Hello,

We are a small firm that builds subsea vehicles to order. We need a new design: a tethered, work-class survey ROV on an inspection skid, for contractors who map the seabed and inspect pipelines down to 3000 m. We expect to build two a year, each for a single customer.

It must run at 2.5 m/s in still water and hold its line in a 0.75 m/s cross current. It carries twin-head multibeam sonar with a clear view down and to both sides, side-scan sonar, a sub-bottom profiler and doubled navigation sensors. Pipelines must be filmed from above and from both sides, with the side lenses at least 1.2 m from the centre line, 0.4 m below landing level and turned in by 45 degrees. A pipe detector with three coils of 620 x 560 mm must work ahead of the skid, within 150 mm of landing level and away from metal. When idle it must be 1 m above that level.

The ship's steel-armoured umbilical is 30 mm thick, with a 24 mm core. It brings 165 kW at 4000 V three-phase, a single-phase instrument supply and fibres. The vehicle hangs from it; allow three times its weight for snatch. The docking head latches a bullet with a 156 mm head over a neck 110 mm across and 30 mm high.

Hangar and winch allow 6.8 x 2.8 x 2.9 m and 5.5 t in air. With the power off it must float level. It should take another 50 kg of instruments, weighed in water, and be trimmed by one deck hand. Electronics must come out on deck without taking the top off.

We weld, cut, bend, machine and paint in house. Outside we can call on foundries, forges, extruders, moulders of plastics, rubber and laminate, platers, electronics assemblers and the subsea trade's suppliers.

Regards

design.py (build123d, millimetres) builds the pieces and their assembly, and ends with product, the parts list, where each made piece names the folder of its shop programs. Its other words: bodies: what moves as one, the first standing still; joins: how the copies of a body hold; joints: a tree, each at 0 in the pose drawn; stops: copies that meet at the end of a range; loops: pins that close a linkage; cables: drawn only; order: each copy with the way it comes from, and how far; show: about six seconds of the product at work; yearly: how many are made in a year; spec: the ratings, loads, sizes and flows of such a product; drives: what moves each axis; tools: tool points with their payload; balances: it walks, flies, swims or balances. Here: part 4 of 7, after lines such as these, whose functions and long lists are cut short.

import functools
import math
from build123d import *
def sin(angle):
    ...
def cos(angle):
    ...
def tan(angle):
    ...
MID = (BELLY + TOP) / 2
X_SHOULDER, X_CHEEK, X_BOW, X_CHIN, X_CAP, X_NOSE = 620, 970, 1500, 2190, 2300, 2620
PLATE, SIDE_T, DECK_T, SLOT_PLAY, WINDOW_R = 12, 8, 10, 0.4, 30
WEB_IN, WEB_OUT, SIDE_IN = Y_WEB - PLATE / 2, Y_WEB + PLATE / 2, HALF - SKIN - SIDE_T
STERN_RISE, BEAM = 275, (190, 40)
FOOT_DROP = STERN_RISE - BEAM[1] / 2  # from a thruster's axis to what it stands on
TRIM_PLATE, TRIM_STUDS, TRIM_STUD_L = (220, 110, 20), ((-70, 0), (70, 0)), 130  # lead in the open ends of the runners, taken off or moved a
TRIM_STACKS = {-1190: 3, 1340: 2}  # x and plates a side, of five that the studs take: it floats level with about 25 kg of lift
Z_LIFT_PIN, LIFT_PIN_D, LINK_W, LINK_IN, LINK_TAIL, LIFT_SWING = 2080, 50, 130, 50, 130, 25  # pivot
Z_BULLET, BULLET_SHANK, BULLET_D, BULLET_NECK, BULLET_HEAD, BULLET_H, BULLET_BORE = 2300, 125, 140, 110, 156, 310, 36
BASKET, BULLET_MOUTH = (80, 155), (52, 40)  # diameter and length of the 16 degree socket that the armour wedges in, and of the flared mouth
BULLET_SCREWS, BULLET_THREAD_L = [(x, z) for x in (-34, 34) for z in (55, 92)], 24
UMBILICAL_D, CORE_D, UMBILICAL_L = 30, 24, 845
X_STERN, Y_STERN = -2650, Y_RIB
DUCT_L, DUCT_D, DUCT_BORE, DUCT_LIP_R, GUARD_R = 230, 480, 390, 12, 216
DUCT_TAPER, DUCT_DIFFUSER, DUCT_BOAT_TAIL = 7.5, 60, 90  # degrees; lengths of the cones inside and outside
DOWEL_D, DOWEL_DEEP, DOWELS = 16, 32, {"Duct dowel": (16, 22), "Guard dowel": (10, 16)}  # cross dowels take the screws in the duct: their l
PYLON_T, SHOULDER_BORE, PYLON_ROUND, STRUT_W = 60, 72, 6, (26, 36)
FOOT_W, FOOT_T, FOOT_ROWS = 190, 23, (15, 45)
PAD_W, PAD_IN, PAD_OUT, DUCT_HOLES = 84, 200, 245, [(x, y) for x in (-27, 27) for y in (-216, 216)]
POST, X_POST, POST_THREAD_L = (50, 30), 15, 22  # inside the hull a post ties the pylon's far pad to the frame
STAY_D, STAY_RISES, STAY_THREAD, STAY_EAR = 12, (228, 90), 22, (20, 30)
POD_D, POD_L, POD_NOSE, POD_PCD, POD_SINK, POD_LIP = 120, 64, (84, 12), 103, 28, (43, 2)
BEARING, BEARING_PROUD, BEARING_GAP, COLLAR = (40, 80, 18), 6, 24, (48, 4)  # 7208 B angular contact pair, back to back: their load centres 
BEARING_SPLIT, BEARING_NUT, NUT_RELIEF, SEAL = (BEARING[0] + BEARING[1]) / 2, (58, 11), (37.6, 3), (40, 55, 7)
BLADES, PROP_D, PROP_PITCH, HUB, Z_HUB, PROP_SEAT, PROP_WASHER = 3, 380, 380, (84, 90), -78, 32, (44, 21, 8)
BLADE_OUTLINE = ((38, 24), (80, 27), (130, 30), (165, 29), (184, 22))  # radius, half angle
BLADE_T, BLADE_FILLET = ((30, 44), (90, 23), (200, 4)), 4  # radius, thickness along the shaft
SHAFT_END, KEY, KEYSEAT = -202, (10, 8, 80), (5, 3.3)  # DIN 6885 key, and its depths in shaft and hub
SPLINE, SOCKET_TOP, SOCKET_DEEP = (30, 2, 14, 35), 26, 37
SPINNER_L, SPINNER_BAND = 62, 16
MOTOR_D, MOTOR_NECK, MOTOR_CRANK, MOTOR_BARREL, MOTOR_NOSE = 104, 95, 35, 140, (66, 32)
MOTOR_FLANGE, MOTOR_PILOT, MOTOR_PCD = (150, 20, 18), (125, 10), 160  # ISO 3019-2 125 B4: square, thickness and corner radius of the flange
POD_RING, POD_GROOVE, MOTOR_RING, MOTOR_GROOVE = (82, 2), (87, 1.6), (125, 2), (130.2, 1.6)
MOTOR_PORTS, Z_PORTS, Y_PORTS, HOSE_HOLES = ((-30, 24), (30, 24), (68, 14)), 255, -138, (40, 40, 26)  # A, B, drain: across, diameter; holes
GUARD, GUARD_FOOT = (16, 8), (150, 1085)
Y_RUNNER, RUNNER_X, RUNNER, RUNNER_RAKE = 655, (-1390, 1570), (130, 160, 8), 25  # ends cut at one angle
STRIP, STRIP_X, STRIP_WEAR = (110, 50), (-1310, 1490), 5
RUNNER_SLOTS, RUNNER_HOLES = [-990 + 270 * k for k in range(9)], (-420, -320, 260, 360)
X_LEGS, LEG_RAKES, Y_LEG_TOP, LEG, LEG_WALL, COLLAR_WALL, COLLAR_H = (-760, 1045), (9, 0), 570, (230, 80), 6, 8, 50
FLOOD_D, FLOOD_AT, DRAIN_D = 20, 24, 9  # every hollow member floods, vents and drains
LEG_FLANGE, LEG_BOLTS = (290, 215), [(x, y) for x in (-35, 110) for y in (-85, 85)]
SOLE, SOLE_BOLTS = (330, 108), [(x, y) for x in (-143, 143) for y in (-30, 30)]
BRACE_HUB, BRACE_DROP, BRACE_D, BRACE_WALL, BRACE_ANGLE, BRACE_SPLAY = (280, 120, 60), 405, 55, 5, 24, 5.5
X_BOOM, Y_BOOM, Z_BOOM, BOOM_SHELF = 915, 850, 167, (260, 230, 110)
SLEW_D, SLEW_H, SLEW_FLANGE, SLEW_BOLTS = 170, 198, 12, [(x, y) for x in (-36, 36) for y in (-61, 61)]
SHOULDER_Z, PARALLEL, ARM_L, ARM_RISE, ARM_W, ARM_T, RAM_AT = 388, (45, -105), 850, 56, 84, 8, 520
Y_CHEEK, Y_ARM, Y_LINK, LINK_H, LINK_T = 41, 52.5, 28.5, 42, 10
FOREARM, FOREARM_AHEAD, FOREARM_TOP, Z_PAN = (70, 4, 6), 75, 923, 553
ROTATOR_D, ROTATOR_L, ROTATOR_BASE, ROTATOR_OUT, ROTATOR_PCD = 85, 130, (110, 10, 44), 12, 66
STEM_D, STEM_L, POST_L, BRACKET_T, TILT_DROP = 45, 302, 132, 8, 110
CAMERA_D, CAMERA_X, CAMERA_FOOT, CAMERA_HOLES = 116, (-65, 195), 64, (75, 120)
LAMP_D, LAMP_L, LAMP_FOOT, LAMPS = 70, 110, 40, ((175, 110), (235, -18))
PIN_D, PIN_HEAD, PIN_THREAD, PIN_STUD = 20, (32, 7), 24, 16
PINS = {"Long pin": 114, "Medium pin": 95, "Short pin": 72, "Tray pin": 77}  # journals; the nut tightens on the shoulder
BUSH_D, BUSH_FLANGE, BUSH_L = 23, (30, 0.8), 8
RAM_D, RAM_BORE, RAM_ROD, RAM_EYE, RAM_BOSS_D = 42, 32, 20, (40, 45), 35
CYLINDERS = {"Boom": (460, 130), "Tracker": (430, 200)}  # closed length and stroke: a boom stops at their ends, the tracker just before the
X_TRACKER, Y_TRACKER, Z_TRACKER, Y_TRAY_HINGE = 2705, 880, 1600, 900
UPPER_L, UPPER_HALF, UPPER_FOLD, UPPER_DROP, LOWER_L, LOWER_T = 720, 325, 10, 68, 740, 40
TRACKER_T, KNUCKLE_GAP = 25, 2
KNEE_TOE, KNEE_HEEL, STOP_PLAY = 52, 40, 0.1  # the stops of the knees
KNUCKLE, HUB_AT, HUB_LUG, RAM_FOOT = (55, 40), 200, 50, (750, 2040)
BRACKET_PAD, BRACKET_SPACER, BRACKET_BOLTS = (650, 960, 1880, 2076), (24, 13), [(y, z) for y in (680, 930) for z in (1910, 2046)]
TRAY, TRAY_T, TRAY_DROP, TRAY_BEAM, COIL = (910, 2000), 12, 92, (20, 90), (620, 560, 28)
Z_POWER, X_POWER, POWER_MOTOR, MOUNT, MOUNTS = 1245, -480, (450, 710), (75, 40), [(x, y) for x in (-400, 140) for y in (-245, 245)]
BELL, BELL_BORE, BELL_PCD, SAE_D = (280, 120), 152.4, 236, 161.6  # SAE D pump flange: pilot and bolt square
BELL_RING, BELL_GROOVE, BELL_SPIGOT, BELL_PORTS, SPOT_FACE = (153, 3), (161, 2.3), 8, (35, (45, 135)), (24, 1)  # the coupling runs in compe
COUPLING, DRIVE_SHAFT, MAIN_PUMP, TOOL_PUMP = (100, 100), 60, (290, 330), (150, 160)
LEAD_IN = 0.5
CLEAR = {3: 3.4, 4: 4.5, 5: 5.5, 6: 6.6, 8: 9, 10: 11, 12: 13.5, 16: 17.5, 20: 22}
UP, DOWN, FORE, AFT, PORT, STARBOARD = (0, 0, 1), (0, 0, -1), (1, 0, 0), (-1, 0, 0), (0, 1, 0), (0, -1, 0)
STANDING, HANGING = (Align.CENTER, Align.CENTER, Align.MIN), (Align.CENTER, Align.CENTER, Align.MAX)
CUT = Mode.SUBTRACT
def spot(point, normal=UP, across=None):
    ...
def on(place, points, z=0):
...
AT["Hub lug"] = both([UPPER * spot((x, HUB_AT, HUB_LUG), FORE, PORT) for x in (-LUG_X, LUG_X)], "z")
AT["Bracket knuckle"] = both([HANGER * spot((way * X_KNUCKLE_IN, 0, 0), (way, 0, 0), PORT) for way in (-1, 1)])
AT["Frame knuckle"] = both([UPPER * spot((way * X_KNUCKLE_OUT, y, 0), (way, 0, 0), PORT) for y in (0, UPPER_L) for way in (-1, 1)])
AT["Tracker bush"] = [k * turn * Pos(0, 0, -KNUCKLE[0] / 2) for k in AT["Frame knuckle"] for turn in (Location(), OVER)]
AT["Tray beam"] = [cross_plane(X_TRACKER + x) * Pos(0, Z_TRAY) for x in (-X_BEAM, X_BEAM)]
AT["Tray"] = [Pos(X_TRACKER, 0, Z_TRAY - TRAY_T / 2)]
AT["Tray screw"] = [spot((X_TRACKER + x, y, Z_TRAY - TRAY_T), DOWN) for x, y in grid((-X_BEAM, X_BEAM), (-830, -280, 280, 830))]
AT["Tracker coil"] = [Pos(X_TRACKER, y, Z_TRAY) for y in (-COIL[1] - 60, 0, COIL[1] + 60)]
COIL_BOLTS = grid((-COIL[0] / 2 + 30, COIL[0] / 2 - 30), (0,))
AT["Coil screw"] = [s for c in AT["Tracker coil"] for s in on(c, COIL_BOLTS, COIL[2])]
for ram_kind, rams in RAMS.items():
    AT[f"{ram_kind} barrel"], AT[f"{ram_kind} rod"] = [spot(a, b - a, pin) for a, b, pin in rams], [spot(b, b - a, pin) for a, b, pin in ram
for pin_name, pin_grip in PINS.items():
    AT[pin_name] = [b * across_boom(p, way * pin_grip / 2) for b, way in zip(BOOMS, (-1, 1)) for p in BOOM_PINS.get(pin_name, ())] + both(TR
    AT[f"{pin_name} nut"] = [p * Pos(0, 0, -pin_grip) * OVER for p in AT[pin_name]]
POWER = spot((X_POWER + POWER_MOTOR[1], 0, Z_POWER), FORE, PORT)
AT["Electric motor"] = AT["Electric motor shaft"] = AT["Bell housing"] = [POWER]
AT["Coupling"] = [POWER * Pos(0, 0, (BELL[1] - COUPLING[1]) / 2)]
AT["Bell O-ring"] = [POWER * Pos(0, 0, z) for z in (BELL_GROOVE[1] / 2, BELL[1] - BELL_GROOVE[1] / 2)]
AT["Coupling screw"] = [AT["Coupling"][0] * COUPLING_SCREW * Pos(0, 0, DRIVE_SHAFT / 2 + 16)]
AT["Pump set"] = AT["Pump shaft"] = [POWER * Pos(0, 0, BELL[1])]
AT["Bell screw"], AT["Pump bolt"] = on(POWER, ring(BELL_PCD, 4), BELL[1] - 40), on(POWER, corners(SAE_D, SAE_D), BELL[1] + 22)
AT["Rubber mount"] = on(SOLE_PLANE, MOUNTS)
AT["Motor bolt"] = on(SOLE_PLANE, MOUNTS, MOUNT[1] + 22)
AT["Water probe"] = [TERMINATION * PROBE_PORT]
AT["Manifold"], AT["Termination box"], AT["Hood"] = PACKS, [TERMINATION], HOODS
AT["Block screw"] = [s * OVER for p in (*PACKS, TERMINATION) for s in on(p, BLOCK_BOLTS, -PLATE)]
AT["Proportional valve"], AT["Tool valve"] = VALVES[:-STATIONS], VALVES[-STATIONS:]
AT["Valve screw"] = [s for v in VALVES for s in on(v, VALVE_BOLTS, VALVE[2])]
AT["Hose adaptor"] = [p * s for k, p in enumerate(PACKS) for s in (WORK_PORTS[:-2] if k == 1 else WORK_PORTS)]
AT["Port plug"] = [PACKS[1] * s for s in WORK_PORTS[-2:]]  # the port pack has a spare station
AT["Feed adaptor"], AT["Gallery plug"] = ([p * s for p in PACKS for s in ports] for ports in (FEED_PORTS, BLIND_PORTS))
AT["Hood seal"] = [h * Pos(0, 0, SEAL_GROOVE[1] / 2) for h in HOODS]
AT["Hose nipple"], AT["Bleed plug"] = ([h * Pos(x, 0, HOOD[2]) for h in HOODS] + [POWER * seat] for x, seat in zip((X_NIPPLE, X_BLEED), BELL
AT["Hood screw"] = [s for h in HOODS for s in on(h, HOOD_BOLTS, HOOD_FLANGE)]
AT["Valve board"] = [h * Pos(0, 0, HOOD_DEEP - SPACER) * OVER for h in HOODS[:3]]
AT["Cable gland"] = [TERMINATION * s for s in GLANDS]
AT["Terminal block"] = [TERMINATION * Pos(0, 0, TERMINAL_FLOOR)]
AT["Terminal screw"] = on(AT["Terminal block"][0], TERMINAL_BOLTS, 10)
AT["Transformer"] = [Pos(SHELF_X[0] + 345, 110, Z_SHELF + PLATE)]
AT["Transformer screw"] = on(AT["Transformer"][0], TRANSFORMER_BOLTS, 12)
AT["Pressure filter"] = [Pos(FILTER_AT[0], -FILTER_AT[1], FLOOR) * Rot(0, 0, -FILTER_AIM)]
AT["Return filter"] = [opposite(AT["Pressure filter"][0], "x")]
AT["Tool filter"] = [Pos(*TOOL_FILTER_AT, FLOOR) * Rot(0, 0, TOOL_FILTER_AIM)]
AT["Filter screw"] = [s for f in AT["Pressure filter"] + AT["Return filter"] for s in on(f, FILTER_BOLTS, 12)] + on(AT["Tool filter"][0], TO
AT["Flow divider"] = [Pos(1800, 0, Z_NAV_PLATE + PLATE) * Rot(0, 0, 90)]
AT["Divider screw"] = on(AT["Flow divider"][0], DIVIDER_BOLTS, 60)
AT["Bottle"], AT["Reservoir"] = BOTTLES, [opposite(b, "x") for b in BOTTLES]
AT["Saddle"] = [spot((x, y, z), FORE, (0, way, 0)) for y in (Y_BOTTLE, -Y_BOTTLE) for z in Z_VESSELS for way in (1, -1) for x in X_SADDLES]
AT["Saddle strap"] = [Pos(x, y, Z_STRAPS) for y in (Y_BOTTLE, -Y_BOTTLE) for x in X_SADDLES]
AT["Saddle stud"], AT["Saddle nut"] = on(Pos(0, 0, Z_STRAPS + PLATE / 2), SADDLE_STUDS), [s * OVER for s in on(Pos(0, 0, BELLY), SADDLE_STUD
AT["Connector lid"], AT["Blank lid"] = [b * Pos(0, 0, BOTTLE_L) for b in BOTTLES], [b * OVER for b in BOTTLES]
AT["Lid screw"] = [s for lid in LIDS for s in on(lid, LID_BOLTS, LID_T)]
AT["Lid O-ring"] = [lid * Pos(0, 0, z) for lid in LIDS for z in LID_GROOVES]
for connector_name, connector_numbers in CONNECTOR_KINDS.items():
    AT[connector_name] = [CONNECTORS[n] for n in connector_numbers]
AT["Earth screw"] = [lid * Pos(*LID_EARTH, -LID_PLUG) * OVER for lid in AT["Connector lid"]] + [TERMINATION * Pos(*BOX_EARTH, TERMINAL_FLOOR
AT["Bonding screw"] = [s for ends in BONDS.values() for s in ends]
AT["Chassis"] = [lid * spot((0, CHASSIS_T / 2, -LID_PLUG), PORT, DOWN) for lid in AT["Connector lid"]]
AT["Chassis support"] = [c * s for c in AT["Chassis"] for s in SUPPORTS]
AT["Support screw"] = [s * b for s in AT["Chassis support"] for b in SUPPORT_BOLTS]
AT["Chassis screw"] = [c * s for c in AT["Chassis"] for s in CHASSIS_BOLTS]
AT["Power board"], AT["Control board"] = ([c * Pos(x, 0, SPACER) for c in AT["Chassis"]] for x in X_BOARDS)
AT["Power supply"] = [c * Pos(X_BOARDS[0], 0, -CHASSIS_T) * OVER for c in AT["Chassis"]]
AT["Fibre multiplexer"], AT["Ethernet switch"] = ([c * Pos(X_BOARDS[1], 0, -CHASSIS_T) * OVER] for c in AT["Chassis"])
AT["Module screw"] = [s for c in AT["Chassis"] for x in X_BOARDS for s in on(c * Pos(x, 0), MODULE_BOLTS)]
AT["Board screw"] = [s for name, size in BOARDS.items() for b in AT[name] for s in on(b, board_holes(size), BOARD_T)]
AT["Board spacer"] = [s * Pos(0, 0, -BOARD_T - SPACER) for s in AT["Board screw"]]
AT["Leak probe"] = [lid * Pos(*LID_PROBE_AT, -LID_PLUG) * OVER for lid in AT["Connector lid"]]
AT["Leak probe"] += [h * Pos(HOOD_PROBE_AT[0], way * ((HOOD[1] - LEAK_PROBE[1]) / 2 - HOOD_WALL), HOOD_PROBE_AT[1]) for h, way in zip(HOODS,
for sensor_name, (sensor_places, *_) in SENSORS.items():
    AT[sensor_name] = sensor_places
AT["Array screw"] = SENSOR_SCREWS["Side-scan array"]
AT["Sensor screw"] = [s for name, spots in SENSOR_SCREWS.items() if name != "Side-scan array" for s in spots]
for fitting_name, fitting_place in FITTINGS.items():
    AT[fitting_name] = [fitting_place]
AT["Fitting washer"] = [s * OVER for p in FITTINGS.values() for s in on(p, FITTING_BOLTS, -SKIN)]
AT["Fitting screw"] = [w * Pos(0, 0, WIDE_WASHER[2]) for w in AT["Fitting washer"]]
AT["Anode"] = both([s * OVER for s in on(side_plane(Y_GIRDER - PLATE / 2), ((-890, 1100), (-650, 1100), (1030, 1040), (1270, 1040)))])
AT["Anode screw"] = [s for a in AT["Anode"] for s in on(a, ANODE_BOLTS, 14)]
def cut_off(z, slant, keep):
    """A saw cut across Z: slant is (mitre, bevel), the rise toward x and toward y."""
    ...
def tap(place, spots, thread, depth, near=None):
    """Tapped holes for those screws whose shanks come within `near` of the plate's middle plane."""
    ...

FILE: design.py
BULLET_OUTSIDE = [
    (BULLET_D / 2 - 2, 0), (BULLET_D / 2, 2), (BULLET_D / 2, 165), (BULLET_NECK / 2, 180), (BULLET_NECK / 2, 210),
    (BULLET_HEAD / 2, 210), (BULLET_HEAD / 2, 235), (BULLET_MOUTH[0] / 2 + 6, BULLET_H),
]
BULLET_INSIDE = [(BASKET[0] / 2, 0), (BULLET_BORE / 2, BASKET[1]), (BULLET_BORE / 2, BULLET_H - BULLET_MOUTH[1]), (BULLET_MOUTH[0] / 2, BULLET_H)]


def make_lift_bullet():
    """The umbilical's pull wedges its armour cone into the basket; the launch frame's latches take the bullet under the head."""
    with BuildPart() as part:
        revolve(turned(BULLET_OUTSIDE + BULLET_INSIDE[::-1]))
        with Locations(*grid((0,), (-LINK_IN - 20, LINK_IN + 20))):
            Box(BULLET_D, 40, BULLET_SHANK, align=STANDING, mode=CUT)
        drill([spot((x, way * LINK_IN, z), (0, way, 0)) for x, z in BULLET_SCREWS for way in (-1, 1)], 16, BULLET_THREAD_L)
    return part.part


def make_armour_cone():
    """The armour's wires, broomed out in the basket and cast in resin round the core"""
    with BuildPart() as part:
        revolve(turned([(CORE_D / 2 + 0.5, 0), *BULLET_INSIDE[:2], (CORE_D / 2 + 0.5, BASKET[1])]))
    return part.part


# ---------------------------------------------------------------- thruster
def duct_section():
    """The nozzle's half section: round lips, a parallel throat, a diffuser and a boat tail."""
    bore, outside = DUCT_BORE / 2, DUCT_D / 2
    with BuildSketch(Plane.XZ) as section:
        outline(
            (bore, 0, DUCT_LIP_R), (bore, DUCT_DIFFUSER - DUCT_L), (bore + DUCT_DIFFUSER * tan(DUCT_TAPER), -DUCT_L),
            (outside - DUCT_BOAT_TAIL * tan(DUCT_TAPER), -DUCT_L), (outside, DUCT_BOAT_TAIL - DUCT_L), (outside, 0, DUCT_LIP_R),
        )
    return section.sketch


DUCT_SCREW_SPOTS, DUCT_SCREW_DEEP = on(Location(), DUCT_HOLES) + [s * OVER for s in on(Location(), GUARD_HOLES, -DUCT_L)], DOWEL_DEEP + DOWEL_D


def make_duct():
    with BuildPart() as part:
        revolve(duct_section())
        drill(DUCT_SCREW_SPOTS, CLEAR[8], DUCT_SCREW_DEEP)
        for name, (inner, outer) in DOWELS.items():
            drill([s * Pos(0, 0, outer + 4) for s in DUCT_DOWELS[name]], DOWEL_D, inner + outer + 4)
    return part.part


def make_dowel(inner, outer):
    """A bought cross dowel, slotted to turn its thread to the screw."""
    with BuildPart() as part:
        bosses([Pos(0, 0, -inner)], DOWEL_D - 0.1, inner + outer)
        drill([spot((DOWEL_D / 2, 0, 0), FORE)], 8, DOWEL_D)
        with Locations((0, 0, outer)):
            Box(DOWEL_D, 2, 2, align=HANGING, mode=CUT)
    return part.part


def pylon_section():
    """A strut across the duct, with the bearing boss in the middle, a pad at each end and the foot."""
    with BuildSketch() as section:
        RectangleRounded(MOTOR_FLANGE[0], MOTOR_FLANGE[0], MOTOR_FLANGE[2])
        patch(-STRUT_W[0] / 2, STRUT_W[0] / 2, 0, PAD_IN)
        patch(-STRUT_W[1] / 2, STRUT_W[1] / 2, -PAD_IN, 0)
        patch(-PAD_W / 2, PAD_W / 2, PAD_IN, PAD_OUT)
        patch(-PAD_W / 2, PAD_W / 2, -PAD_OUT, -PAD_IN)
        patch(-FOOT_W / 2, FOOT_W / 2, -FOOT_DROP, FOOT_T - FOOT_DROP)
        hollow = lambda v: abs(v.X) < STRUT_W[1] / 2 + 1 or math.isclose(abs(v.X) - v.Y, PAD_W / 2 + FOOT_DROP - FOOT_T)
        fillet([v for v in section.vertices() if not hollow(v) and math.hypot(v.X, v.Y) > PAD_IN], PYLON_ROUND + 2)
        fillet([v for v in section.vertices() if hollow(v)], 2 * PYLON_ROUND)
    return section.sketch


PILOT_DEEP = MOTOR_PILOT[1] + 1


def make_pylon():
    with BuildPart() as part:
        extrude(pylon_section(), amount=PYLON_T)
        fillet(part.edges().group_by(Axis.Z)[0] + part.edges().group_by(Axis.Z)[-1], PYLON_ROUND)
        top = Pos(0, 0, PYLON_T)
        drill([top], BEARING[1], PYLON_T)  # the front bearing centres the pod in this bore
        drill([top], MOTOR_PILOT[0], PILOT_DEEP)
        drill([top], *MOTOR_GROOVE)
        mouths = ((BEARING[1] / 2, 0), (BEARING[1] / 2, PYLON_T - PILOT_DEEP), (MOTOR_PILOT[0] / 2, PYLON_T - MOTOR_GROOVE[1]))
        chamfer([e for e in part.edges().filter_by(GeomType.CIRCLE) if any(math.dist((e.radius, e.arc_center.Z), mouth) < 0.01 for mouth in mouths)], LEAD_IN)
        drill(on(top, MOTOR_BOLTS), 12, 24)
        drill(on(OVER, POD_BOLTS), 8, 22)
        drill(on(top, DUCT_HOLES), CLEAR[8], PYLON_T)
        drill(on(top, grid((0,), STAY_RISES)), STAY_D, STAY_THREAD + 3)
        drill(FEET, CLEAR[12], FOOT_T)
        drill([s for seat in POST_SEATS.values() for s in on(seat, POST_HOLES)], 10, POST_THREAD_L)
    return part.part


def make_post(name):
    length = POSTS[name][1]
    with BuildPart() as part:
        Box(*POST, length, align=STANDING)
        drill(on(Pos(0, 0, length), POST_HOLES), CLEAR[10], length)
    return part.part


POD_OUTSIDE = [(POD_NOSE[0] / 2 - 1, Z_POD_END), (POD_NOSE[0] / 2, Z_POD_END + 1), (POD_NOSE[0] / 2, -POD_L), (POD_D / 2 - 2, -POD_L), (POD_D / 2, 2 - POD_L), (POD_D / 2, -1), (POD_D / 2 - 1, 0)]
POD_INSIDE = [
    (POD_LIP[0] / 2, Z_POD_END), (POD_LIP[0] / 2, Z_SEALS), (SEAL[1] / 2, Z_SEALS), (SEAL[1] / 2, Z_SEALS + 2 * SEAL[2]), (SEAL[1] / 2 + 1, Z_SEALS + 2 * SEAL[2] + 1),
    (SHOULDER_BORE / 2, Z_SEALS + 2 * SEAL[2] + 1), (SHOULDER_BORE / 2, Z_BEARINGS[1]), (BEARING[1] / 2, Z_BEARINGS[1]), (BEARING[1] / 2, -POD_GROOVE[1] - LEAD_IN),
    (BEARING[1] / 2 + LEAD_IN, -POD_GROOVE[1]), (POD_GROOVE[0] / 2, -POD_GROOVE[1]), (POD_GROOVE[0] / 2, 0),
]


def make_pod():
    with BuildPart() as part:
        revolve(turned(POD_OUTSIDE + POD_INSIDE[::-1]))
        spots = [s * OVER for s in on(Pos(0, 0, -POD_L), POD_BOLTS)]
        drill(spots, CLEAR[8], POD_L)
        drill(spots, 14, POD_SINK)
    return part.part


SEAT_R, Z_THREAD_END, Z_RELIEF = BEARING[0] / 2 + 0.01, Z_HUB_END + 3, BEARING_PROUD - NUT_RELIEF[1]
SHAFT_TAIL = [
    (8.5, SHAFT_END), (10, SHAFT_END + 1.5), (10, Z_HUB_END - 1), (8, Z_HUB_END - 1), (8, Z_THREAD_END), (PROP_SEAT / 2 - 0.5, Z_THREAD_END), (PROP_SEAT / 2 - 0.015, Z_THREAD_END + 0.5),
    (PROP_SEAT / 2 - 0.015, Z_HUB), (SEAL[0] / 2 - 0.5, Z_HUB), (SEAL[0] / 2, Z_HUB + 2), (SEAL[0] / 2, Z_COLLAR), (COLLAR[0] / 2, Z_COLLAR),
]
SHAFT_HEAD = [
    (COLLAR[0] / 2, Z_BEARINGS[1]), (SEAT_R, Z_BEARINGS[1]), (SEAT_R, Z_RELIEF), (NUT_RELIEF[0] / 2, Z_RELIEF), (NUT_RELIEF[0] / 2, BEARING_PROUD),
    (BEARING[0] / 2, BEARING_PROUD), (BEARING[0] / 2, SOCKET_TOP - 1), (BEARING[0] / 2 - 1, SOCKET_TOP),
]
KEYWAY_TO, SOCKET_BORE, Z_SPLINE_END = PROP_SEAT / 2 + KEYSEAT[1], SPLINE[0] - 2 * SPLINE[1], PYLON_T - MOTOR_NOSE[1] - SPLINE[3]


def spline_outline(tip_play=0, flank_play=0):
    """The socket's outline, or with play the motor shaft's."""
    diameter, module, teeth, _ = SPLINE
    flank = [(r, math.pi * module / 4 + (module * teeth / 2 - r) * tan(30) - flank_play) for r in (diameter / 2 - 1.15 * module, diameter / 2 - tip_play)]
    tooth = [*((r, -w) for r, w in flank), *reversed(flank)]
    return [(r * cos(a) - w * sin(a), r * sin(a) + w * cos(a)) for a in (360 * k / teeth for k in range(teeth)) for r, w in tooth]


def keyway(width, to, z0, z1, mode=CUT):
    with BuildSketch(Plane.XY.offset(z0)) as section:
        patch(0, to, -width / 2, width / 2)
    extrude(section.sketch, amount=z1 - z0, mode=mode)


def key_shape(play=0):
    with BuildSketch(Plane.YZ) as shape:
        SlotOverall(KEY[2] - play, KEY[0] - play, rotation=90)
    return shape.sketch


def make_propeller_shaft():
    with BuildPart() as part:
        revolve(turned([(0, SHAFT_END), *SHAFT_TAIL, *SHAFT_HEAD, (0, SOCKET_TOP)]))
        drill([Pos(0, 0, SOCKET_TOP)], SOCKET_BORE, SOCKET_DEEP)
        with BuildSketch(Plane.XY.offset(SOCKET_TOP)):
            outline(*spline_outline())
        extrude(amount=Z_SPLINE_END - 1 - SOCKET_TOP, mode=CUT)
        drill([Pos(0, 0, SHAFT_END) * OVER], 8, 19)
        extrude(IN_THRUSTER["Propeller key"][0] * key_shape(), amount=KEY[1], mode=CUT)
    return part.part


def make_bearing_spacer(length):
    return make_ring(BEARING[1] - 0.2, SHOULDER_BORE - 2, length)


def make_inner_spacer():
    return make_ring(COLLAR[0] + 2, BEARING[0] + 0.2, BEARING_GAP)


def make_bearing_nut():
    """Bought, with four slots for a socket."""
    with BuildPart() as part:
        Cylinder(BEARING_NUT[0] / 2, BEARING_NUT[1], align=STANDING)
        drill([Pos(0, 0, BEARING_NUT[1])], BEARING[0], BEARING_NUT[1])
        with PolarLocations(BEARING_NUT[0] / 2, 4):
            Box(5, 6, BEARING_NUT[1], align=STANDING, mode=CUT)
    return part.part


def make_propeller_key():
    with BuildPart() as part:
        extrude(key_shape(0.02), amount=KEY[1])
    return part.part


def blade(hand):
    """One blade: lens sections on a helix of constant pitch, trimmed to its outline."""
    edge = [(r * cos(angle), r * sin(angle)) for r, angle in BLADE_OUTLINE]
    with BuildPart() as part:
        for angle in range(-36, 37, 12):
            back = [(r, t * (1 - 0.75 * (angle / 36) ** 2) / 2) for r, t in BLADE_T]
            with BuildSketch(Plane((0, 0, hand * PROP_PITCH * angle / 360), x_dir=(cos(angle), sin(angle), 0), z_dir=(sin(angle), -cos(angle), 0))):
                with BuildLine():
                    sides = [ThreePointArc(*((r, way * t) for r, t in back)) for way in (-1, 1)]
                    for end in (0, 1):
                        Line(sides[0] @ end, sides[1] @ end)
                make_face()
        loft()
        with BuildSketch():
            with BuildLine():
                rim = Spline(*edge, (PROP_D / 2, 0), *((x, -y) for x, y in reversed(edge)))
                Line(rim @ 1, rim @ 0)
            make_face()
        extrude(amount=HUB[1], both=True, mode=Mode.INTERSECT)
    return part.part


def propeller_casting(hand):
    with BuildPart() as part:
        Cylinder(HUB[0] / 2, HUB[1])
        with PolarLocations(0, BLADES, 60):
            add(blade(hand))
        fillet([e for e in part.edges() if e.geom_type == GeomType.BSPLINE and math.hypot((e @ 0.5).X, (e @ 0.5).Y) < HUB[0] / 2 + 0.1], BLADE_FILLET)
    return part.part


def make_propeller(hand):
    with BuildPart() as part:
        add(propeller_casting(hand))
        drill([Pos(0, 0, HUB[1] / 2)], PROP_SEAT, HUB[1])
        chamfer([e for e in part.edges().filter_by(GeomType.CIRCLE) if abs(e.radius - PROP_SEAT / 2) < 0.01], LEAD_IN)
        keyway(KEY[0], KEYWAY_TO, -HUB[1] / 2, HUB[1] / 2)
    return part.part


SPINNER_TIP, SPINNER_ROOM = 12, (46, 36)


def make_spinner():
    with BuildPart() as part:
        with BuildSketch(Plane.XZ):
            with BuildLine():
                Polyline((SPINNER_TIP, SPINNER_L), (0, SPINNER_L), (0, 0), (HUB[0] / 2, 0), (HUB[0] / 2, SPINNER_BAND))
                TangentArc((HUB[0] / 2, SPINNER_BAND), (SPINNER_TIP, SPINNER_L), tangent=(0, 1))
            make_face()
        revolve()
        drill([OVER], *SPINNER_ROOM)
        drill([Pos(0, 0, SPINNER_L)], CLEAR[8], SPINNER_L)
        drill([Pos(0, 0, SPINNER_L)], 14, 14)
    return part.part


MOTOR_JOURNAL, MOTOR_COLLAR = 35, (46, 6, 39)


def make_thruster_motor():
    """Bought bent-axis piston motor; its port block faces the foot."""
    with BuildPart() as part:
        with BuildSketch():
            RectangleRounded(MOTOR_FLANGE[0], MOTOR_FLANGE[0], MOTOR_FLANGE[2])
            discs(MOTOR_BOLTS, CLEAR[12])
        extrude(amount=MOTOR_FLANGE[1])
        Cylinder(MOTOR_PILOT[0] / 2 - 0.03, MOTOR_PILOT[1], align=HANGING)
        Cylinder(MOTOR_NOSE[0] / 2, MOTOR_NOSE[1], align=HANGING)
        Cylinder(MOTOR_D / 2, MOTOR_NECK, align=STANDING)
        with Locations(Pos(0, 0, MOTOR_NECK) * Rot(MOTOR_CRANK, 0, 0)):
            Sphere(MOTOR_D / 2 + 2)
            Cylinder(MOTOR_D / 2, MOTOR_BARREL - 20, align=STANDING)
        with BuildSketch(Plane.YZ):
            patch(Y_PORTS, Y_PORTS + 106, Z_PORTS - PYLON_T - 34, Z_PORTS - PYLON_T + 40, 16)
        extrude(amount=80, both=True)
        drill([Pos(0, 0, -MOTOR_NOSE[1]) * OVER], MOTOR_JOURNAL + 0.1, MOTOR_NOSE[1] + MOTOR_COLLAR[2])
        drill([Pos(0, 0, MOTOR_COLLAR[2] + 0.1)], MOTOR_COLLAR[0] + 0.2, MOTOR_COLLAR[1] + 0.2)
    return part.part


def make_motor_shaft():
    """Its spline slides into the propeller shaft, so that a motor is changed in place."""
    with BuildPart() as part:
        with BuildSketch(Plane.XY.offset(-MOTOR_NOSE[1])):
            outline(*spline_outline(0.2, 0.05))
        extrude(amount=-SPLINE[3])
        bosses([Pos(0, 0, -MOTOR_NOSE[1])], MOTOR_JOURNAL, MOTOR_NOSE[1] + MOTOR_COLLAR[2])
        bosses([Pos(0, 0, MOTOR_COLLAR[2]) * OVER], *MOTOR_COLLAR[:2])
    return part.part


def make_stay(length):
    with BuildPart() as part:
        Cylinder(STAY_D / 2, length, align=STANDING)
    return part.part


def make_clevis():
    with BuildPart() as part:
        with BuildSketch(Plane.YZ):
            outline((-12, -32), (12, -32), (12, 14, 10), (-12, 14, 10))
            discs([(0, 0)], STAY_D + 0.1)
        extrude(amount=12, both=True)
        bosses([Pos(0, 0, -CLEVIS_L)], 20, CLEVIS_L - 32)
        Box(PLATE + 0.4, 30, 48, mode=CUT)
        drill([Pos(0, 0, -CLEVIS_L) * OVER], STAY_D, 24)
    return part.part


def make_duct_tie():
    with BuildPart() as part:
        with BuildSketch():
            Rectangle(GUARD[0], 2 * STERN_RISE)
            discs(grid((0,), (-STERN_RISE, STERN_RISE)), GUARD[0] + 6, Mode.ADD)
        extrude(amount=GUARD[1] / 2, both=True)
        drill(on(Pos(0, 0, GUARD[1] / 2), grid((0,), (-STERN_RISE, STERN_RISE))), CLEAR[8], GUARD[1])
    return part.part


def make_stern_guard():
    eye = (Y_STERN - GUARD_R, MID + STERN_RISE)
    with BuildPart() as part:
        with BuildSketch():
            with BuildLine():
                FilletPolyline(*symmetric(eye, GUARD_FOOT)[:2], (-GUARD_FOOT[0], GUARD_FOOT[1]), (-eye[0], eye[1]), radius=40)
            trace(line_width=GUARD[0])
            discs([eye, (-eye[0], eye[1])], GUARD[0] + 6, Mode.ADD)
        extrude(amount=GUARD[1] / 2, both=True)
        drill(on(Pos(0, 0, GUARD[1] / 2), [eye, (-eye[0], eye[1])]), CLEAR[8], GUARD[1])
    return part.part


# ---------------------------------------------------------------- skid
def slant(place, normal):
    """Mitre and bevel of a plane, seen along the z of a place."""
    n = Plane(place).to_local_coords(place.position + Vector(normal))
    return math.degrees(math.atan(-n.X / n.Z)), math.degrees(math.atan(-n.Y / n.Z))


def leg_size(collar):
    return [size + (2 * COLLAR_WALL + 4 if collar else 0) for size in LEG]


def make_leg(index, collar=False):
    length, size = (COLLAR_LENGTHS if collar else LEG_LENGTHS)[index], leg_size(collar)
    with BuildPart() as part:
        with BuildSketch():
            SlotOverall(*size)
            offset(amount=-(COLLAR_WALL if collar else LEG_WALL), mode=CUT)
        extrude(amount=length / 2 + 60, both=True)
        for way in (-1, 1):
            cut_off(way * length / 2, slant(LEG_AXES[index], UP), -way)
        if not collar:
            drill([spot((0, side * size[1] / 2, way * (length / 2 - FLOOD_AT)), (0, side, 0)) for side, way in grid((-1, 1), (-1, 1))], FLOOD_D, LEG_WALL)
    return part.part


def make_plate(size, holes, diameter, thickness=PLATE, radius=12):
    with BuildPart() as part:
        with BuildSketch():
            RectangleRounded(*size, radius)
        extrude(amount=thickness / 2, both=True)
        drill(on(Pos(0, 0, thickness / 2), holes), diameter, thickness)
    return part.part


def make_leg_flange():
    return make_plate(LEG_FLANGE, LEG_BOLTS, CLEAR[16])


def make_leg_sole():
    return make_plate(SOLE, SOLE_BOLTS, 10)


def make_brace_hub():
    with BuildPart() as part:
        Box(BRACE_HUB[2], BRACE_HUB[0], BRACE_HUB[1])
        with BuildSketch(Plane.YZ):
            Rectangle(BRACE_HUB[0] + 2, BRACE_HUB[1] - 2 * BRACE_WALL)
        extrude(amount=BRACE_HUB[2] / 2 - BRACE_WALL, both=True, mode=CUT)
    return part.part

def brace_cuts(name):
    """Length of a brace, and the slants at the hub and at the leg."""
    place, leg = AT[name][0], Plane(LEG_AXES[0] * spot((0, LEG[1] / 2, 0), PORT))
    way = Plane(place).z_dir
    return (leg.origin - place.position).dot(leg.z_dir) / way.dot(leg.z_dir), slant(place, PORT), slant(place, leg.z_dir)


def make_brace(name):
    """Open to the hub; at the leg, an upper brace vents and a lower one drains."""
    length, first, last = brace_cuts(name)
    side = BRACE_D / 2 if name == "Upper brace" else -BRACE_D / 2
    with BuildPart() as part:
        with BuildSketch(Plane.XY.offset(-40)):
            Circle(BRACE_D / 2)
            Circle(BRACE_D / 2 - BRACE_WALL, mode=CUT)
        extrude(amount=length + 80)
        cut_off(0, first, 1)
        cut_off(length, last, -1)
        drill([spot((0, side, length + side * tan(last[1]) - 2 * DRAIN_D), (0, side, 0))], DRAIN_D, 2 * BRACE_WALL)
    return part.part


def make_runner():
    wide, high, wall = RUNNER
    rake, place = high * tan(RUNNER_RAKE), AT["Runner"][0]
    with BuildPart() as part:
        with BuildSketch(Plane.XZ):
            outline((RUNNER_X[0] + rake, 0), (RUNNER_X[1] - rake, 0), (RUNNER_X[1], high), (RUNNER_X[0], high))
        extrude(amount=wide / 2, both=True)
        with BuildSketch(Plane.YZ):
            patch(wall - wide / 2, wide / 2 - wall, wall, high)
        extrude(amount=2000, both=True, mode=CUT)
        drill([spot((x, way * wide / 2, wall + 16), (0, way, 0)) for x in RUNNER_SLOTS for way in (-1, 1)], 25, wall)
        drill([spot((x + dx, way * wide / 2, high - 45), (0, way, 0)) for x in X_LEGS for dx in RUNNER_HOLES for way in (-1, 1)], 14, wall)
        countersink([s for s in within(place, AT["Sole screw"]) if abs(s.position.Y) < wide], 10, wall)
        drill([spot((s.position.X, 0, 0), DOWN) for s in STRIP_SCREWS], 8, wall)
        drill([s for x in TRIM_STACKS for s in on(Pos(x, 0, wall), TRIM_STUDS)], 10, wall)
    return part.part


def make_wear_strip():
    with BuildPart() as part:
        with BuildSketch(Plane.XZ):
            outline((STRIP_X[0] + STRIP[1] * tan(RUNNER_RAKE), 0), (STRIP_X[1] - STRIP[1] * tan(RUNNER_RAKE), 0), (STRIP_X[1], STRIP[1]), (STRIP_X[0], STRIP[1]))
        extrude(amount=STRIP[0] / 2, both=True)
        recess(STRIP_SCREWS, 8, STRIP[1], STRIP_WEAR)
    return part.part


def angle_plate(corner, first, second, reach, thickness, half_width, radius):
    """A plate bent once, behind the outer faces that meet at the corner."""
    sheet(fold(corner, first, second, reach, radius + thickness, span=half_width), thickness)


def make_boom_shelf():
    with BuildPart() as part:
        angle_plate((0, 0, 0), STARBOARD, DOWN, BOOM_SHELF[1:], PLATE, BOOM_SHELF[0] / 2, 1.5 * PLATE)
        drill(on(within(AT["Boom shelf"][0], BOOMS[:1])[0], SLEW_BOLTS), CLEAR[10], PLATE)
    return part.part


def make_shelf_gusset():
    out, down, corner = BOOM_SHELF[1] - 2 * PLATE, BOOM_SHELF[2] - 2 * PLATE, 2 * PLATE
    with BuildPart() as part:
        with BuildSketch():
            outline((corner, 0), (out, 0), (out, -10), (10, -down), (0, -down), (0, -corner))
        extrude(amount=BRACKET_T / 2, both=True)
    return part.part


def make_runner_rib():  # backs the boom's shelf inside the channel; its corners drain
    half = RUNNER[0] / 2 - RUNNER[2]
    with BuildPart() as part:
        with BuildSketch():
            outline(*symmetric((half - 15, 0), (half, 15), (half, Z_BOOM - STRIP[1])))
        extrude(amount=BRACKET_T / 2, both=True)
    return part.part


# ---------------------------------------------------------------- camera booms
def tube(outer, inner, z0, z1):
    with BuildPart() as part:
        with BuildSketch(Plane.XY.offset(z0)):
            Circle(outer / 2)
            Circle(inner / 2, mode=CUT)
        extrude(amount=z1 - z0)
    return part.part


def make_slew_housing():
    """Bought helical rotary actuator."""
    with BuildPart() as part:
        Cylinder(SLEW_D / 2, SLEW_H - 0.5, align=STANDING)
        with Locations((0, 0, 40)):
            Cylinder(SLEW_D / 2, SLEW_H - 90, align=STANDING, mode=CUT)
            Cylinder(SLEW_D / 2 - 8, SLEW_H - 90, align=STANDING)
        drill([Pos(0, 0, SLEW_H)], SLEW_D - 11.8, 30)
        drill([s * OVER for s in on(Location(), SLEW_BOLTS)], 10, 22)
    return part.part


def make_slew_shaft():
    with BuildPart() as part:
        bosses([Pos(0, 0, SLEW_H)], SLEW_D, SLEW_FLANGE)
        bosses([Pos(0, 0, SLEW_H - 29.9)], SLEW_D - 12, 30)
        drill(on(Pos(0, 0, TURRET_Z), SLEW_BOLTS), 10, 22)
    return part.part


def make_disc(diameter, thickness, holes, hole):
    with BuildPart() as part:
        Cylinder(diameter / 2, thickness)
        drill(on(Pos(0, 0, thickness / 2), holes), hole, thickness)
    return part.part


def make_turret_base():
    return make_disc(SLEW_D, PLATE, SLEW_BOLTS, CLEAR[10])


def pivots(points, diameter, thickness):
    drill(on(Pos(0, 0, thickness / 2), points), diameter, thickness)


def make_turret_cheek():
    foot = TURRET_Z + PLATE
    with BuildPart() as part:
        with BuildSketch():
            outline((-60, foot), (70, foot), (HEEL.X + 38, HEEL.Z + 15, 30), (26, SHOULDER_Z + 34, 28), (-32, SHOULDER_Z + 34, 28))
        extrude(amount=PLATE / 2, both=True)
        pivots([(0, SHOULDER_Z), (HEEL.X, HEEL.Z)], PIN_D, PLATE)
    return part.part


def make_arm_plate():
    with BuildPart() as part:
        with BuildSketch():
            with Locations((ARM_L / 2, 0)):
                SlotCenterToCenter(ARM_L, ARM_W)
        extrude(amount=ARM_T / 2, both=True)
        pivots([(0, 0), (ARM_L, 0)], BUSH_D, ARM_T)
        pivots([(RAM_AT, 0)], PIN_D, ARM_T)
    return part.part


def make_arm_web():
    return make_plate((ARM_L - 290, 2 * Y_ARM - ARM_T), grid((-180, 0, 180), (0,)), 40, ARM_T, 3)


def make_parallel_link():
    with BuildPart() as part:
        with BuildSketch():
            with Locations((ARM_L / 2, 0)):
                SlotCenterToCenter(ARM_L, LINK_H)
        extrude(amount=LINK_T / 2, both=True)
        pivots([(0, 0), (ARM_L, 0)], BUSH_D, LINK_T)
    return part.part


RAM_BOSS_L = Y_ARM - ARM_T / 2 - RAM_EYE[1] / 2 - 1


def make_ram_boss():
    """Carries the pin up to the cylinder's eye."""
    return tube(RAM_BOSS_D, PIN_D, 0, RAM_BOSS_L)


def make_link_spacer():
    return tube(30, PIN_D + 2, -RAM_EYE[1] / 2, RAM_EYE[1] / 2)


def make_bush():
    with BuildPart() as part:
        Cylinder(BUSH_D / 2 + 0.04, BUSH_L, align=STANDING)
        Cylinder(BUSH_FLANGE[0] / 2, BUSH_FLANGE[1], align=HANGING)
        Cylinder(PIN_D / 2 + 0.05, 3 * BUSH_L, mode=CUT)
    return part.part


def make_elbow_cheek():
    aft, fore, low = FOREARM_AHEAD - FOREARM[0] / 2 + 6, FOREARM_AHEAD + FOREARM[0] / 2 - 6, FOREARM_TOP - ELBOW.Z - 120
    with BuildPart() as part:
        with BuildSketch():
            outline((-34, 34, 30), (-34, -30, 30), (aft, low + 90, 30), (aft, low, 6), (fore, low, 6), (fore, -70, 60), (30, 34, 30))
        extrude(amount=PLATE / 2, both=True)
        pivots([(0, 0), PARALLEL], PIN_D, PLATE)
    return part.part


FOREARM_L = FOREARM_TOP - Z_PAN - BRACKET_T


def make_forearm():
    with BuildPart() as part:
        with BuildSketch():
            RectangleRounded(FOREARM[0], FOREARM[0], FOREARM[2])
            offset(amount=-FOREARM[1], mode=CUT)
        extrude(amount=FOREARM_L)
        drill([spot((-FOREARM[0] / 2, 0, DRAIN_D), AFT)], DRAIN_D, FOREARM[1])
    return part.part


def make_forearm_foot():
    return make_plate((ROTATOR_BASE[0],) * 2, ROTATOR_BOLTS, 6, BRACKET_T, 8)


def make_rotator_housing():
    """Bought oil-filled geared rotator."""
    top = ROTATOR_L - ROTATOR_OUT
    with BuildPart() as part:
        with BuildSketch():
            RectangleRounded(ROTATOR_BASE[0], ROTATOR_BASE[0], 8)
            discs(ROTATOR_BOLTS, CLEAR[6])
        extrude(amount=ROTATOR_BASE[1])
        Cylinder(ROTATOR_D / 2, top - 0.5, align=STANDING)
        drill([Pos(0, 0, top)], ROTATOR_D - 5.8, 20)
    return part.part


def make_rotator_output():
    top = ROTATOR_L - ROTATOR_OUT
    with BuildPart() as part:
        bosses([Pos(0, 0, top)], ROTATOR_D, ROTATOR_OUT)
        bosses([Pos(0, 0, top - 19.9)], ROTATOR_D - 6, 20)
        drill(on(Pos(0, 0, ROTATOR_L), OUTPUT_BOLTS), 6, 15)
    return part.part


def make_stem_flange():
    return make_disc(ROTATOR_D, BRACKET_T, OUTPUT_BOLTS, CLEAR[6])


def make_stem(length):
    return tube(STEM_D, STEM_D - 2 * BRACE_WALL, -length, 0)


def make_lamp_plate():
    (x0, z0), (x1, z1) = LAMPS
    with BuildPart() as part:
        with BuildSketch():
            outline((STEM_D / 2, -110), (x1 + 34, z1 - 34, 20), (x1 + 34, z1 + 30, 20), (x0 + 26, z0 + 28, 20), (x0 - 30, z0 + 28, 20), (x0 - 60, -30, 30), (STEM_D / 2, -30))
            outline((x0 - 22, z1 - 14), (x1 - 32, z1 - 2), (x0 - 4, z0 - 36), radius=8, mode=CUT)
        extrude(amount=BRACKET_T / 2, both=True)
        pivots(LAMPS, CLEAR[8], BRACKET_T)
    return part.part


def make_camera_bracket():
    out = BRACKET_OUT + BRACKET_T
    with BuildPart() as part:
        angle_plate((out, 0, 0), AFT, DOWN, (out + 40, TILT_DROP + ROTATOR_BASE[0] / 2), BRACKET_T, ROTATOR_BASE[0] / 2, 1.5 * BRACKET_T)
        drill(on(spot((out, 0, -TILT_DROP), FORE), ROTATOR_BOLTS), 6, BRACKET_T)
        drill([Location()], 25, BRACKET_T)  # drains the stem
    return part.part


def make_camera_plate():
    with BuildPart() as part:
        with BuildSketch():
            Circle(ROTATOR_D / 2)
            patch(0, CAMERA_HOLES[1] + 16, -22, 22, 8)
        extrude(amount=BRACKET_T / 2, both=True)
        pivots(OUTPUT_BOLTS + grid(CAMERA_HOLES, (0,)), CLEAR[6], BRACKET_T)
    return part.part


def lens_barrel(diameter, x0, x1, z=0):
    """A housing along X with a bezel round its window."""
    r = diameter / 2
    with BuildSketch(Plane.XY.offset(z)) as section:
        outline((x0, 0), (x0, r - 10), (x0 + 5, r - 5), (x1 - r, r - 5), (x1 - r + 5, r), (x1 - 2, r), (x1, r - 2), (x1, r - 9), (x1 - 6, r - 12), (x1 - 6, 0))
    revolve(section.sketch, Axis((0, 0, z), FORE))


def make_camera():
    with BuildPart() as part:
        lens_barrel(CAMERA_D, *CAMERA_X)
        with Locations((sum(CAMERA_HOLES) / 2, 0, CAMERA_FOOT)):
            Box(72, 30, 24, align=HANGING)
        drill(on(Pos(0, 0, CAMERA_FOOT), grid(CAMERA_HOLES, (0,))), 6, 15)
    return part.part


def make_lamp():
    with BuildPart() as part:
        lens_barrel(LAMP_D, -LAMP_L / 2, LAMP_L / 2, LAMP_FOOT)
        Cylinder(14, 20, align=STANDING)
        drill([OVER], 8, 15)
    return part.part


def pin_outside(name):
    """Thread, relief, journal and head."""
    journal, r, stud = PINS[name], PIN_D / 2 - 0.025, PIN_STUD / 2
    end = -journal - PIN_THREAD
    return [
        (stud - 1.5, end), (stud, end + 1.5), (stud, -journal - 3), (stud - 1.5, -journal - 3), (stud - 1.5, -journal), (r - 0.5, -journal), (r, 0.5 - journal), (r, 0),
        (PIN_HEAD[0] / 2, 0), (PIN_HEAD[0] / 2, PIN_HEAD[1] - 1), (PIN_HEAD[0] / 2 - 1, PIN_HEAD[1]),
    ]


def make_pin(name):
    with BuildPart() as part:
        revolve(turned([(0, -PINS[name] - PIN_THREAD), *pin_outside(name), (0, PIN_HEAD[1])]))
        drill(on(Pos(0, 0, PIN_HEAD[1]), ring(22, 2)), 4.2, 4)  # for a pin spanner
    return part.part


def ram_eye():
    with Locations(Rot(0, 90, 0)):
        Cylinder(RAM_EYE[0] / 2, RAM_EYE[1])
        Cylinder(PIN_D / 2 + 0.03, RAM_EYE[1], mode=CUT)


RAM_PISTON, RAM_GLAND, RAM_NECK = 30, 50, 40


def make_cylinder_barrel(kind):
    """Bought double-acting cylinder with a load-holding valve in its base."""
    closed, stroke = CYLINDERS[kind]
    gland = closed - RAM_NECK - RAM_GLAND
    with BuildPart() as part:
        bosses([Pos(0, 0, 14)], 26, 30)
        bosses([Pos(0, 0, 34)], RAM_D, gland + RAM_GLAND - 34)
        drill([Pos(0, 0, gland)], RAM_BORE + 0.1, RAM_PISTON + stroke)
        drill([Pos(0, 0, gland + RAM_GLAND)], RAM_ROD + 0.1, RAM_GLAND)
        ram_eye()
    return part.part


def make_cylinder_rod(kind):
    length = CYLINDERS[kind][1] + RAM_PISTON + RAM_GLAND + RAM_NECK
    with BuildPart() as part:
        bosses([Pos(0, 0, -length)], RAM_ROD, length - 14)
        bosses([Pos(0, 0, -length)], RAM_BORE, RAM_PISTON)
        ram_eye()
    return part.part


# ---------------------------------------------------------------- pipe tracker
def make_tracker_bracket():
    back, reach, low = X_NOSE + PLATE - X_TRACKER, X_KNUCKLE_IN + KNUCKLE[0] / 2, KNUCKLE[1] / 2
    top, seat = BRACKET_PAD[3] - Z_TRACKER, reach - KNUCKLE[0]
    with BuildPart() as part:
        with BuildSketch():
            outline((-reach, low), (-seat, low), (15 - seat, low + 25), (seat - 15, low + 25), (seat, low), (reach, low), (reach, 110, 30), (70, top, 30), (back, top), (back, 190), (back - 90, 105, 30), (-reach, 105, 20))
            discs([(70, 170)], 90)
            discs([(20, 310)], 60)
        extrude(amount=TRACKER_T / 2, both=True)
    return part.part


def make_bracket_back():
    with BuildPart() as part:
        with BuildSketch():
            patch(BRACKET_PAD[0] - PAD_MIDDLE, BRACKET_PAD[1] - PAD_MIDDLE, *BRACKET_PAD[2:], 10)
        extrude(amount=PLATE / 2, both=True)
        drill([Pos(y - PAD_MIDDLE, z, PLATE / 2) for y, z in BRACKET_BOLTS], CLEAR[12], PLATE)
    return part.part


def make_lug(foot, half):
    """An eye at the origin on a straight foot, which lies `foot` away along -y."""
    with BuildPart() as part:
        with BuildSketch():
            outline(*symmetric((half, -foot), (23, 24, 20)))
        extrude(amount=PLATE / 2, both=True)
        pivots([(0, 0)], PIN_D, PLATE)
    return part.part


def make_ram_lug():
    return make_lug(Y_TRACKER - TRACKER_T / 2 - RAM_FOOT[0], 35)


def make_hub_lug():
    return make_lug(HUB_LUG - TRACKER_T / 2, 45)


def knuckle_inside(bushed):
    half, r = KNUCKLE[0] / 2, (BUSH_D if bushed else PIN_D) / 2
    return [(r + 0.5, -half), (r, 0.5 - half), (r, half - 0.5), (r + 0.5, half)]


KNUCKLE_OUTSIDE = [(KNUCKLE[1] / 2, -KNUCKLE[0] / 2), (KNUCKLE[1] / 2, KNUCKLE[0] / 2)]


def make_knuckle(bushed):
    with BuildPart() as part:
        revolve(turned(KNUCKLE_OUTSIDE + knuckle_inside(bushed)[::-1]))
    return part.part


def make_upper_frame():
    """Two stiles, and five arms from the hub that carries the cylinder's lugs."""
    eye, stile, fork = KNUCKLE[1] / 2, UPPER_HALF - KNUCKLE[0], UPPER_L - 190
    with BuildPart() as part:
        with BuildSketch():
            outline(*symmetric((0, HUB_AT - 75, 150), (stile - 12, 45, 10), (stile, eye), (UPPER_HALF, eye), (UPPER_HALF - 22, 130, 200), (UPPER_HALF - 22, UPPER_L - 130, 200), (UPPER_HALF, UPPER_L - eye), (stile, UPPER_L - eye), (stile - 20, UPPER_L - 60, 20), (0, fork + 25, 60)))
            for way in (-1, 1):
                outline((way * (stile - 6), 100), (way * (stile - 6), UPPER_L - 150), (way * 52, HUB_AT - 20), radius=14, mode=CUT)
                outline((way * 20, HUB_AT + 15), (way * 240, UPPER_L - 100), (way * 20, fork - 15), radius=10, mode=CUT)
        extrude(amount=TRACKER_T / 2, both=True)
    return part.part


def knee_stop(angle):
    """How far from the knee an edge of the lower frame meets the upper frame, when the two lie at this angle."""
    return (TRACKER_T / 2 + STOP_PLAY + LOWER_T / 2 * cos(angle)) / sin(angle)


def lower_frame_section():
    """Two stiles with an eye at each end, braced by a spine that forks at both ends. Each knee lies in a jaw: stowed, the cylinder
    draws the upper frame onto its one edge, and lowered, pushes it onto the other, so that the tray can't sway."""
    stile, head, foot = LOWER_HALF - KNUCKLE[0], LOWER_L - 410, LOWER_L - 210
    toe, shut, opened = stile - KNEE_TOE, knee_stop(KNEE_SHUT), -knee_stop(180 - KNEE_SHUT - KNEE_OPEN)
    jaw = ((toe, 180, 20), (toe, shut, 8), (stile, shut, 8.5), (stile, opened, 8.5), (toe, opened, 8), (toe, opened - KNEE_HEEL, 8), (LOWER_HALF, opened - KNEE_HEEL, 30))
    with BuildSketch() as section:
        outline(*symmetric((0, head - 25, 60), *jaw, (LOWER_HALF, LOWER_L + 28, 8), (stile, LOWER_L + 28, 8), (stile, LOWER_L - 45, 20), (0, foot + 25, 60)))
        for way in (-1, 1):
            outline((way * stile, 205), (way * stile, LOWER_L - 95), (way * 22, foot - 12), (way * 22, head + 12), radius=20, mode=CUT)
    return section.sketch


def make_lower_frame():
    with BuildPart() as part:
        extrude(lower_frame_section(), amount=LOWER_T / 2, both=True)
        for y, diameter in ((0, PIN_D), (LOWER_L, PIN_D + 0.5)):
            drill([spot((way * LOWER_HALF, y, 0), (way, 0, 0)) for way in (-1, 1)], diameter, KNUCKLE[0])
    return part.part

def make_tray_beam():
    half, low = TRAY[1] / 2, TRAY_BEAM[1]
    with BuildPart() as part:
        with BuildSketch():
            outline(*symmetric((half, 0), (half, 30), (Y_TRAY_HINGE + 26, TRAY_DROP + 30, 24), (Y_TRAY_HINGE - 26, TRAY_DROP + 30, 24), (Y_TRAY_HINGE - 60, low, 20)))
            windows([(x - 50, x + 50) for x in range(-700, 701, 140)], [(34, low - 20)], 12)
        extrude(amount=TRAY_BEAM[0] / 2, both=True)
        pivots(grid((-Y_TRAY_HINGE, Y_TRAY_HINGE), (TRAY_DROP,)), PIN_D - 0.15, TRAY_BEAM[0])  # the pins are pressed in
        tap(AT["Tray beam"][0], AT["Tray screw"], 8, 33, 1)
    return part.part


def make_tray():
    place = AT["Tray"][0]
    with BuildPart() as part:
        with BuildSketch():
            RectangleRounded(*TRAY, 60)
            with Locations(*((0, c.position.Y) for c in AT["Tracker coil"])):
                RectangleRounded(COIL[0] - 130, COIL[1] - 130, 60, mode=CUT)
        extrude(amount=TRAY_T / 2, both=True)
        tap(place, AT["Tray screw"], CLEAR[8], TRAY_T)
        tap(place, AT["Coil screw"], 6, COIL[2] + TRAY_T)
    return part.part


def make_tracker_coil():
    with BuildPart() as part:
        with BuildSketch():
            RectangleRounded(*COIL[:2], 110)
            RectangleRounded(COIL[0] - 120, COIL[1] - 120, 50, mode=CUT)
            discs(COIL_BOLTS, CLEAR[6])
        extrude(amount=COIL[2])
    return part.part


# ---------------------------------------------------------------- power unit
DRIVE_COLLAR = (DRIVE_SHAFT + 20, 8, 59)


def drive_shaft_seat(face):
    drill([face * Pos(0, 0, 10)], DRIVE_SHAFT + 10.2, DRIVE_COLLAR[2] + 10)
    drill([face * Pos(0, 0, DRIVE_COLLAR[1] - DRIVE_COLLAR[2] + 0.1)], DRIVE_COLLAR[0] + 0.2, DRIVE_COLLAR[1] + 0.2)


def make_electric_motor():
    """Bought oil-filled induction motor, on two foot bars."""
    with BuildPart() as part:
        revolve(turned([(0, 0), (BELL[0] / 2 + 10, 0), (POWER_MOTOR[0] / 2, -45), (POWER_MOTOR[0] / 2, 25 - POWER_MOTOR[1]), (POWER_MOTOR[0] / 2 - 25, -POWER_MOTOR[1]), (0, -POWER_MOTOR[1])]))
        bosses([Location()], BELL_BORE - 0.1, BELL_SPIGOT)
        feet = within(POWER, on(SOLE_PLANE, MOUNTS, MOUNT[1]))
        with Locations(*(Pos(0, f.position.Y, f.position.Z) for f in feet[::2])):
            Box(2 * WEB_IN - 18, 22, 80, align=(Align.CENTER, Align.MIN, Align.CENTER))
            Box(POWER_MOTOR[0] - 60, 130, 30, align=(Align.CENTER, Align.MIN, Align.CENTER))
        drill([f * OVER for f in feet], CLEAR[12], 22)
        drive_shaft_seat(Location())
        drill(on(Location(), ring(BELL_PCD, 4)), 16, 26)
    return part.part


DRIVE_KEY = (18, DRIVE_SHAFT / 2 + 4.4)  # DIN 6885: width, reach from the axis


def make_drive_shaft(way):
    """The keyed end of the motor's shaft (way 1) or of the pump's (-1)."""
    shoulder = (BELL[1] - COUPLING[1]) / 2 - 0.2
    with BuildPart() as part:
        with Locations(Location() if way > 0 else OVER):
            with Locations((0, 0, -DRIVE_COLLAR[2])):
                Cylinder(DRIVE_SHAFT / 2 + 5, DRIVE_COLLAR[2] + shoulder, align=STANDING)
                Cylinder(DRIVE_COLLAR[0] / 2, DRIVE_COLLAR[1], align=STANDING)
            Cylinder(DRIVE_SHAFT / 2 - 0.01, BELL[1] / 2 - 2, align=STANDING)
        keyway(DRIVE_KEY[0] - 0.04, DRIVE_KEY[1] - 0.3, *sorted((way * 14, way * 56)), Mode.ADD)
    return part.part


BELL_OUTSIDE = [(BELL[0] / 2 - 2, 0), (BELL[0] / 2, 2), (BELL[0] / 2, BELL[1] - 2), (BELL[0] / 2 - 2, BELL[1])]
BELL_INSIDE = [(BELL_GROOVE[0] / 2, 0), (BELL_GROOVE[0] / 2, BELL_GROOVE[1]), (BELL_BORE / 2 + LEAD_IN, BELL_GROOVE[1]), (BELL_BORE / 2, BELL_GROOVE[1] + LEAD_IN)]
BELL_INSIDE += [(r, BELL[1] - z) for r, z in reversed(BELL_INSIDE)]
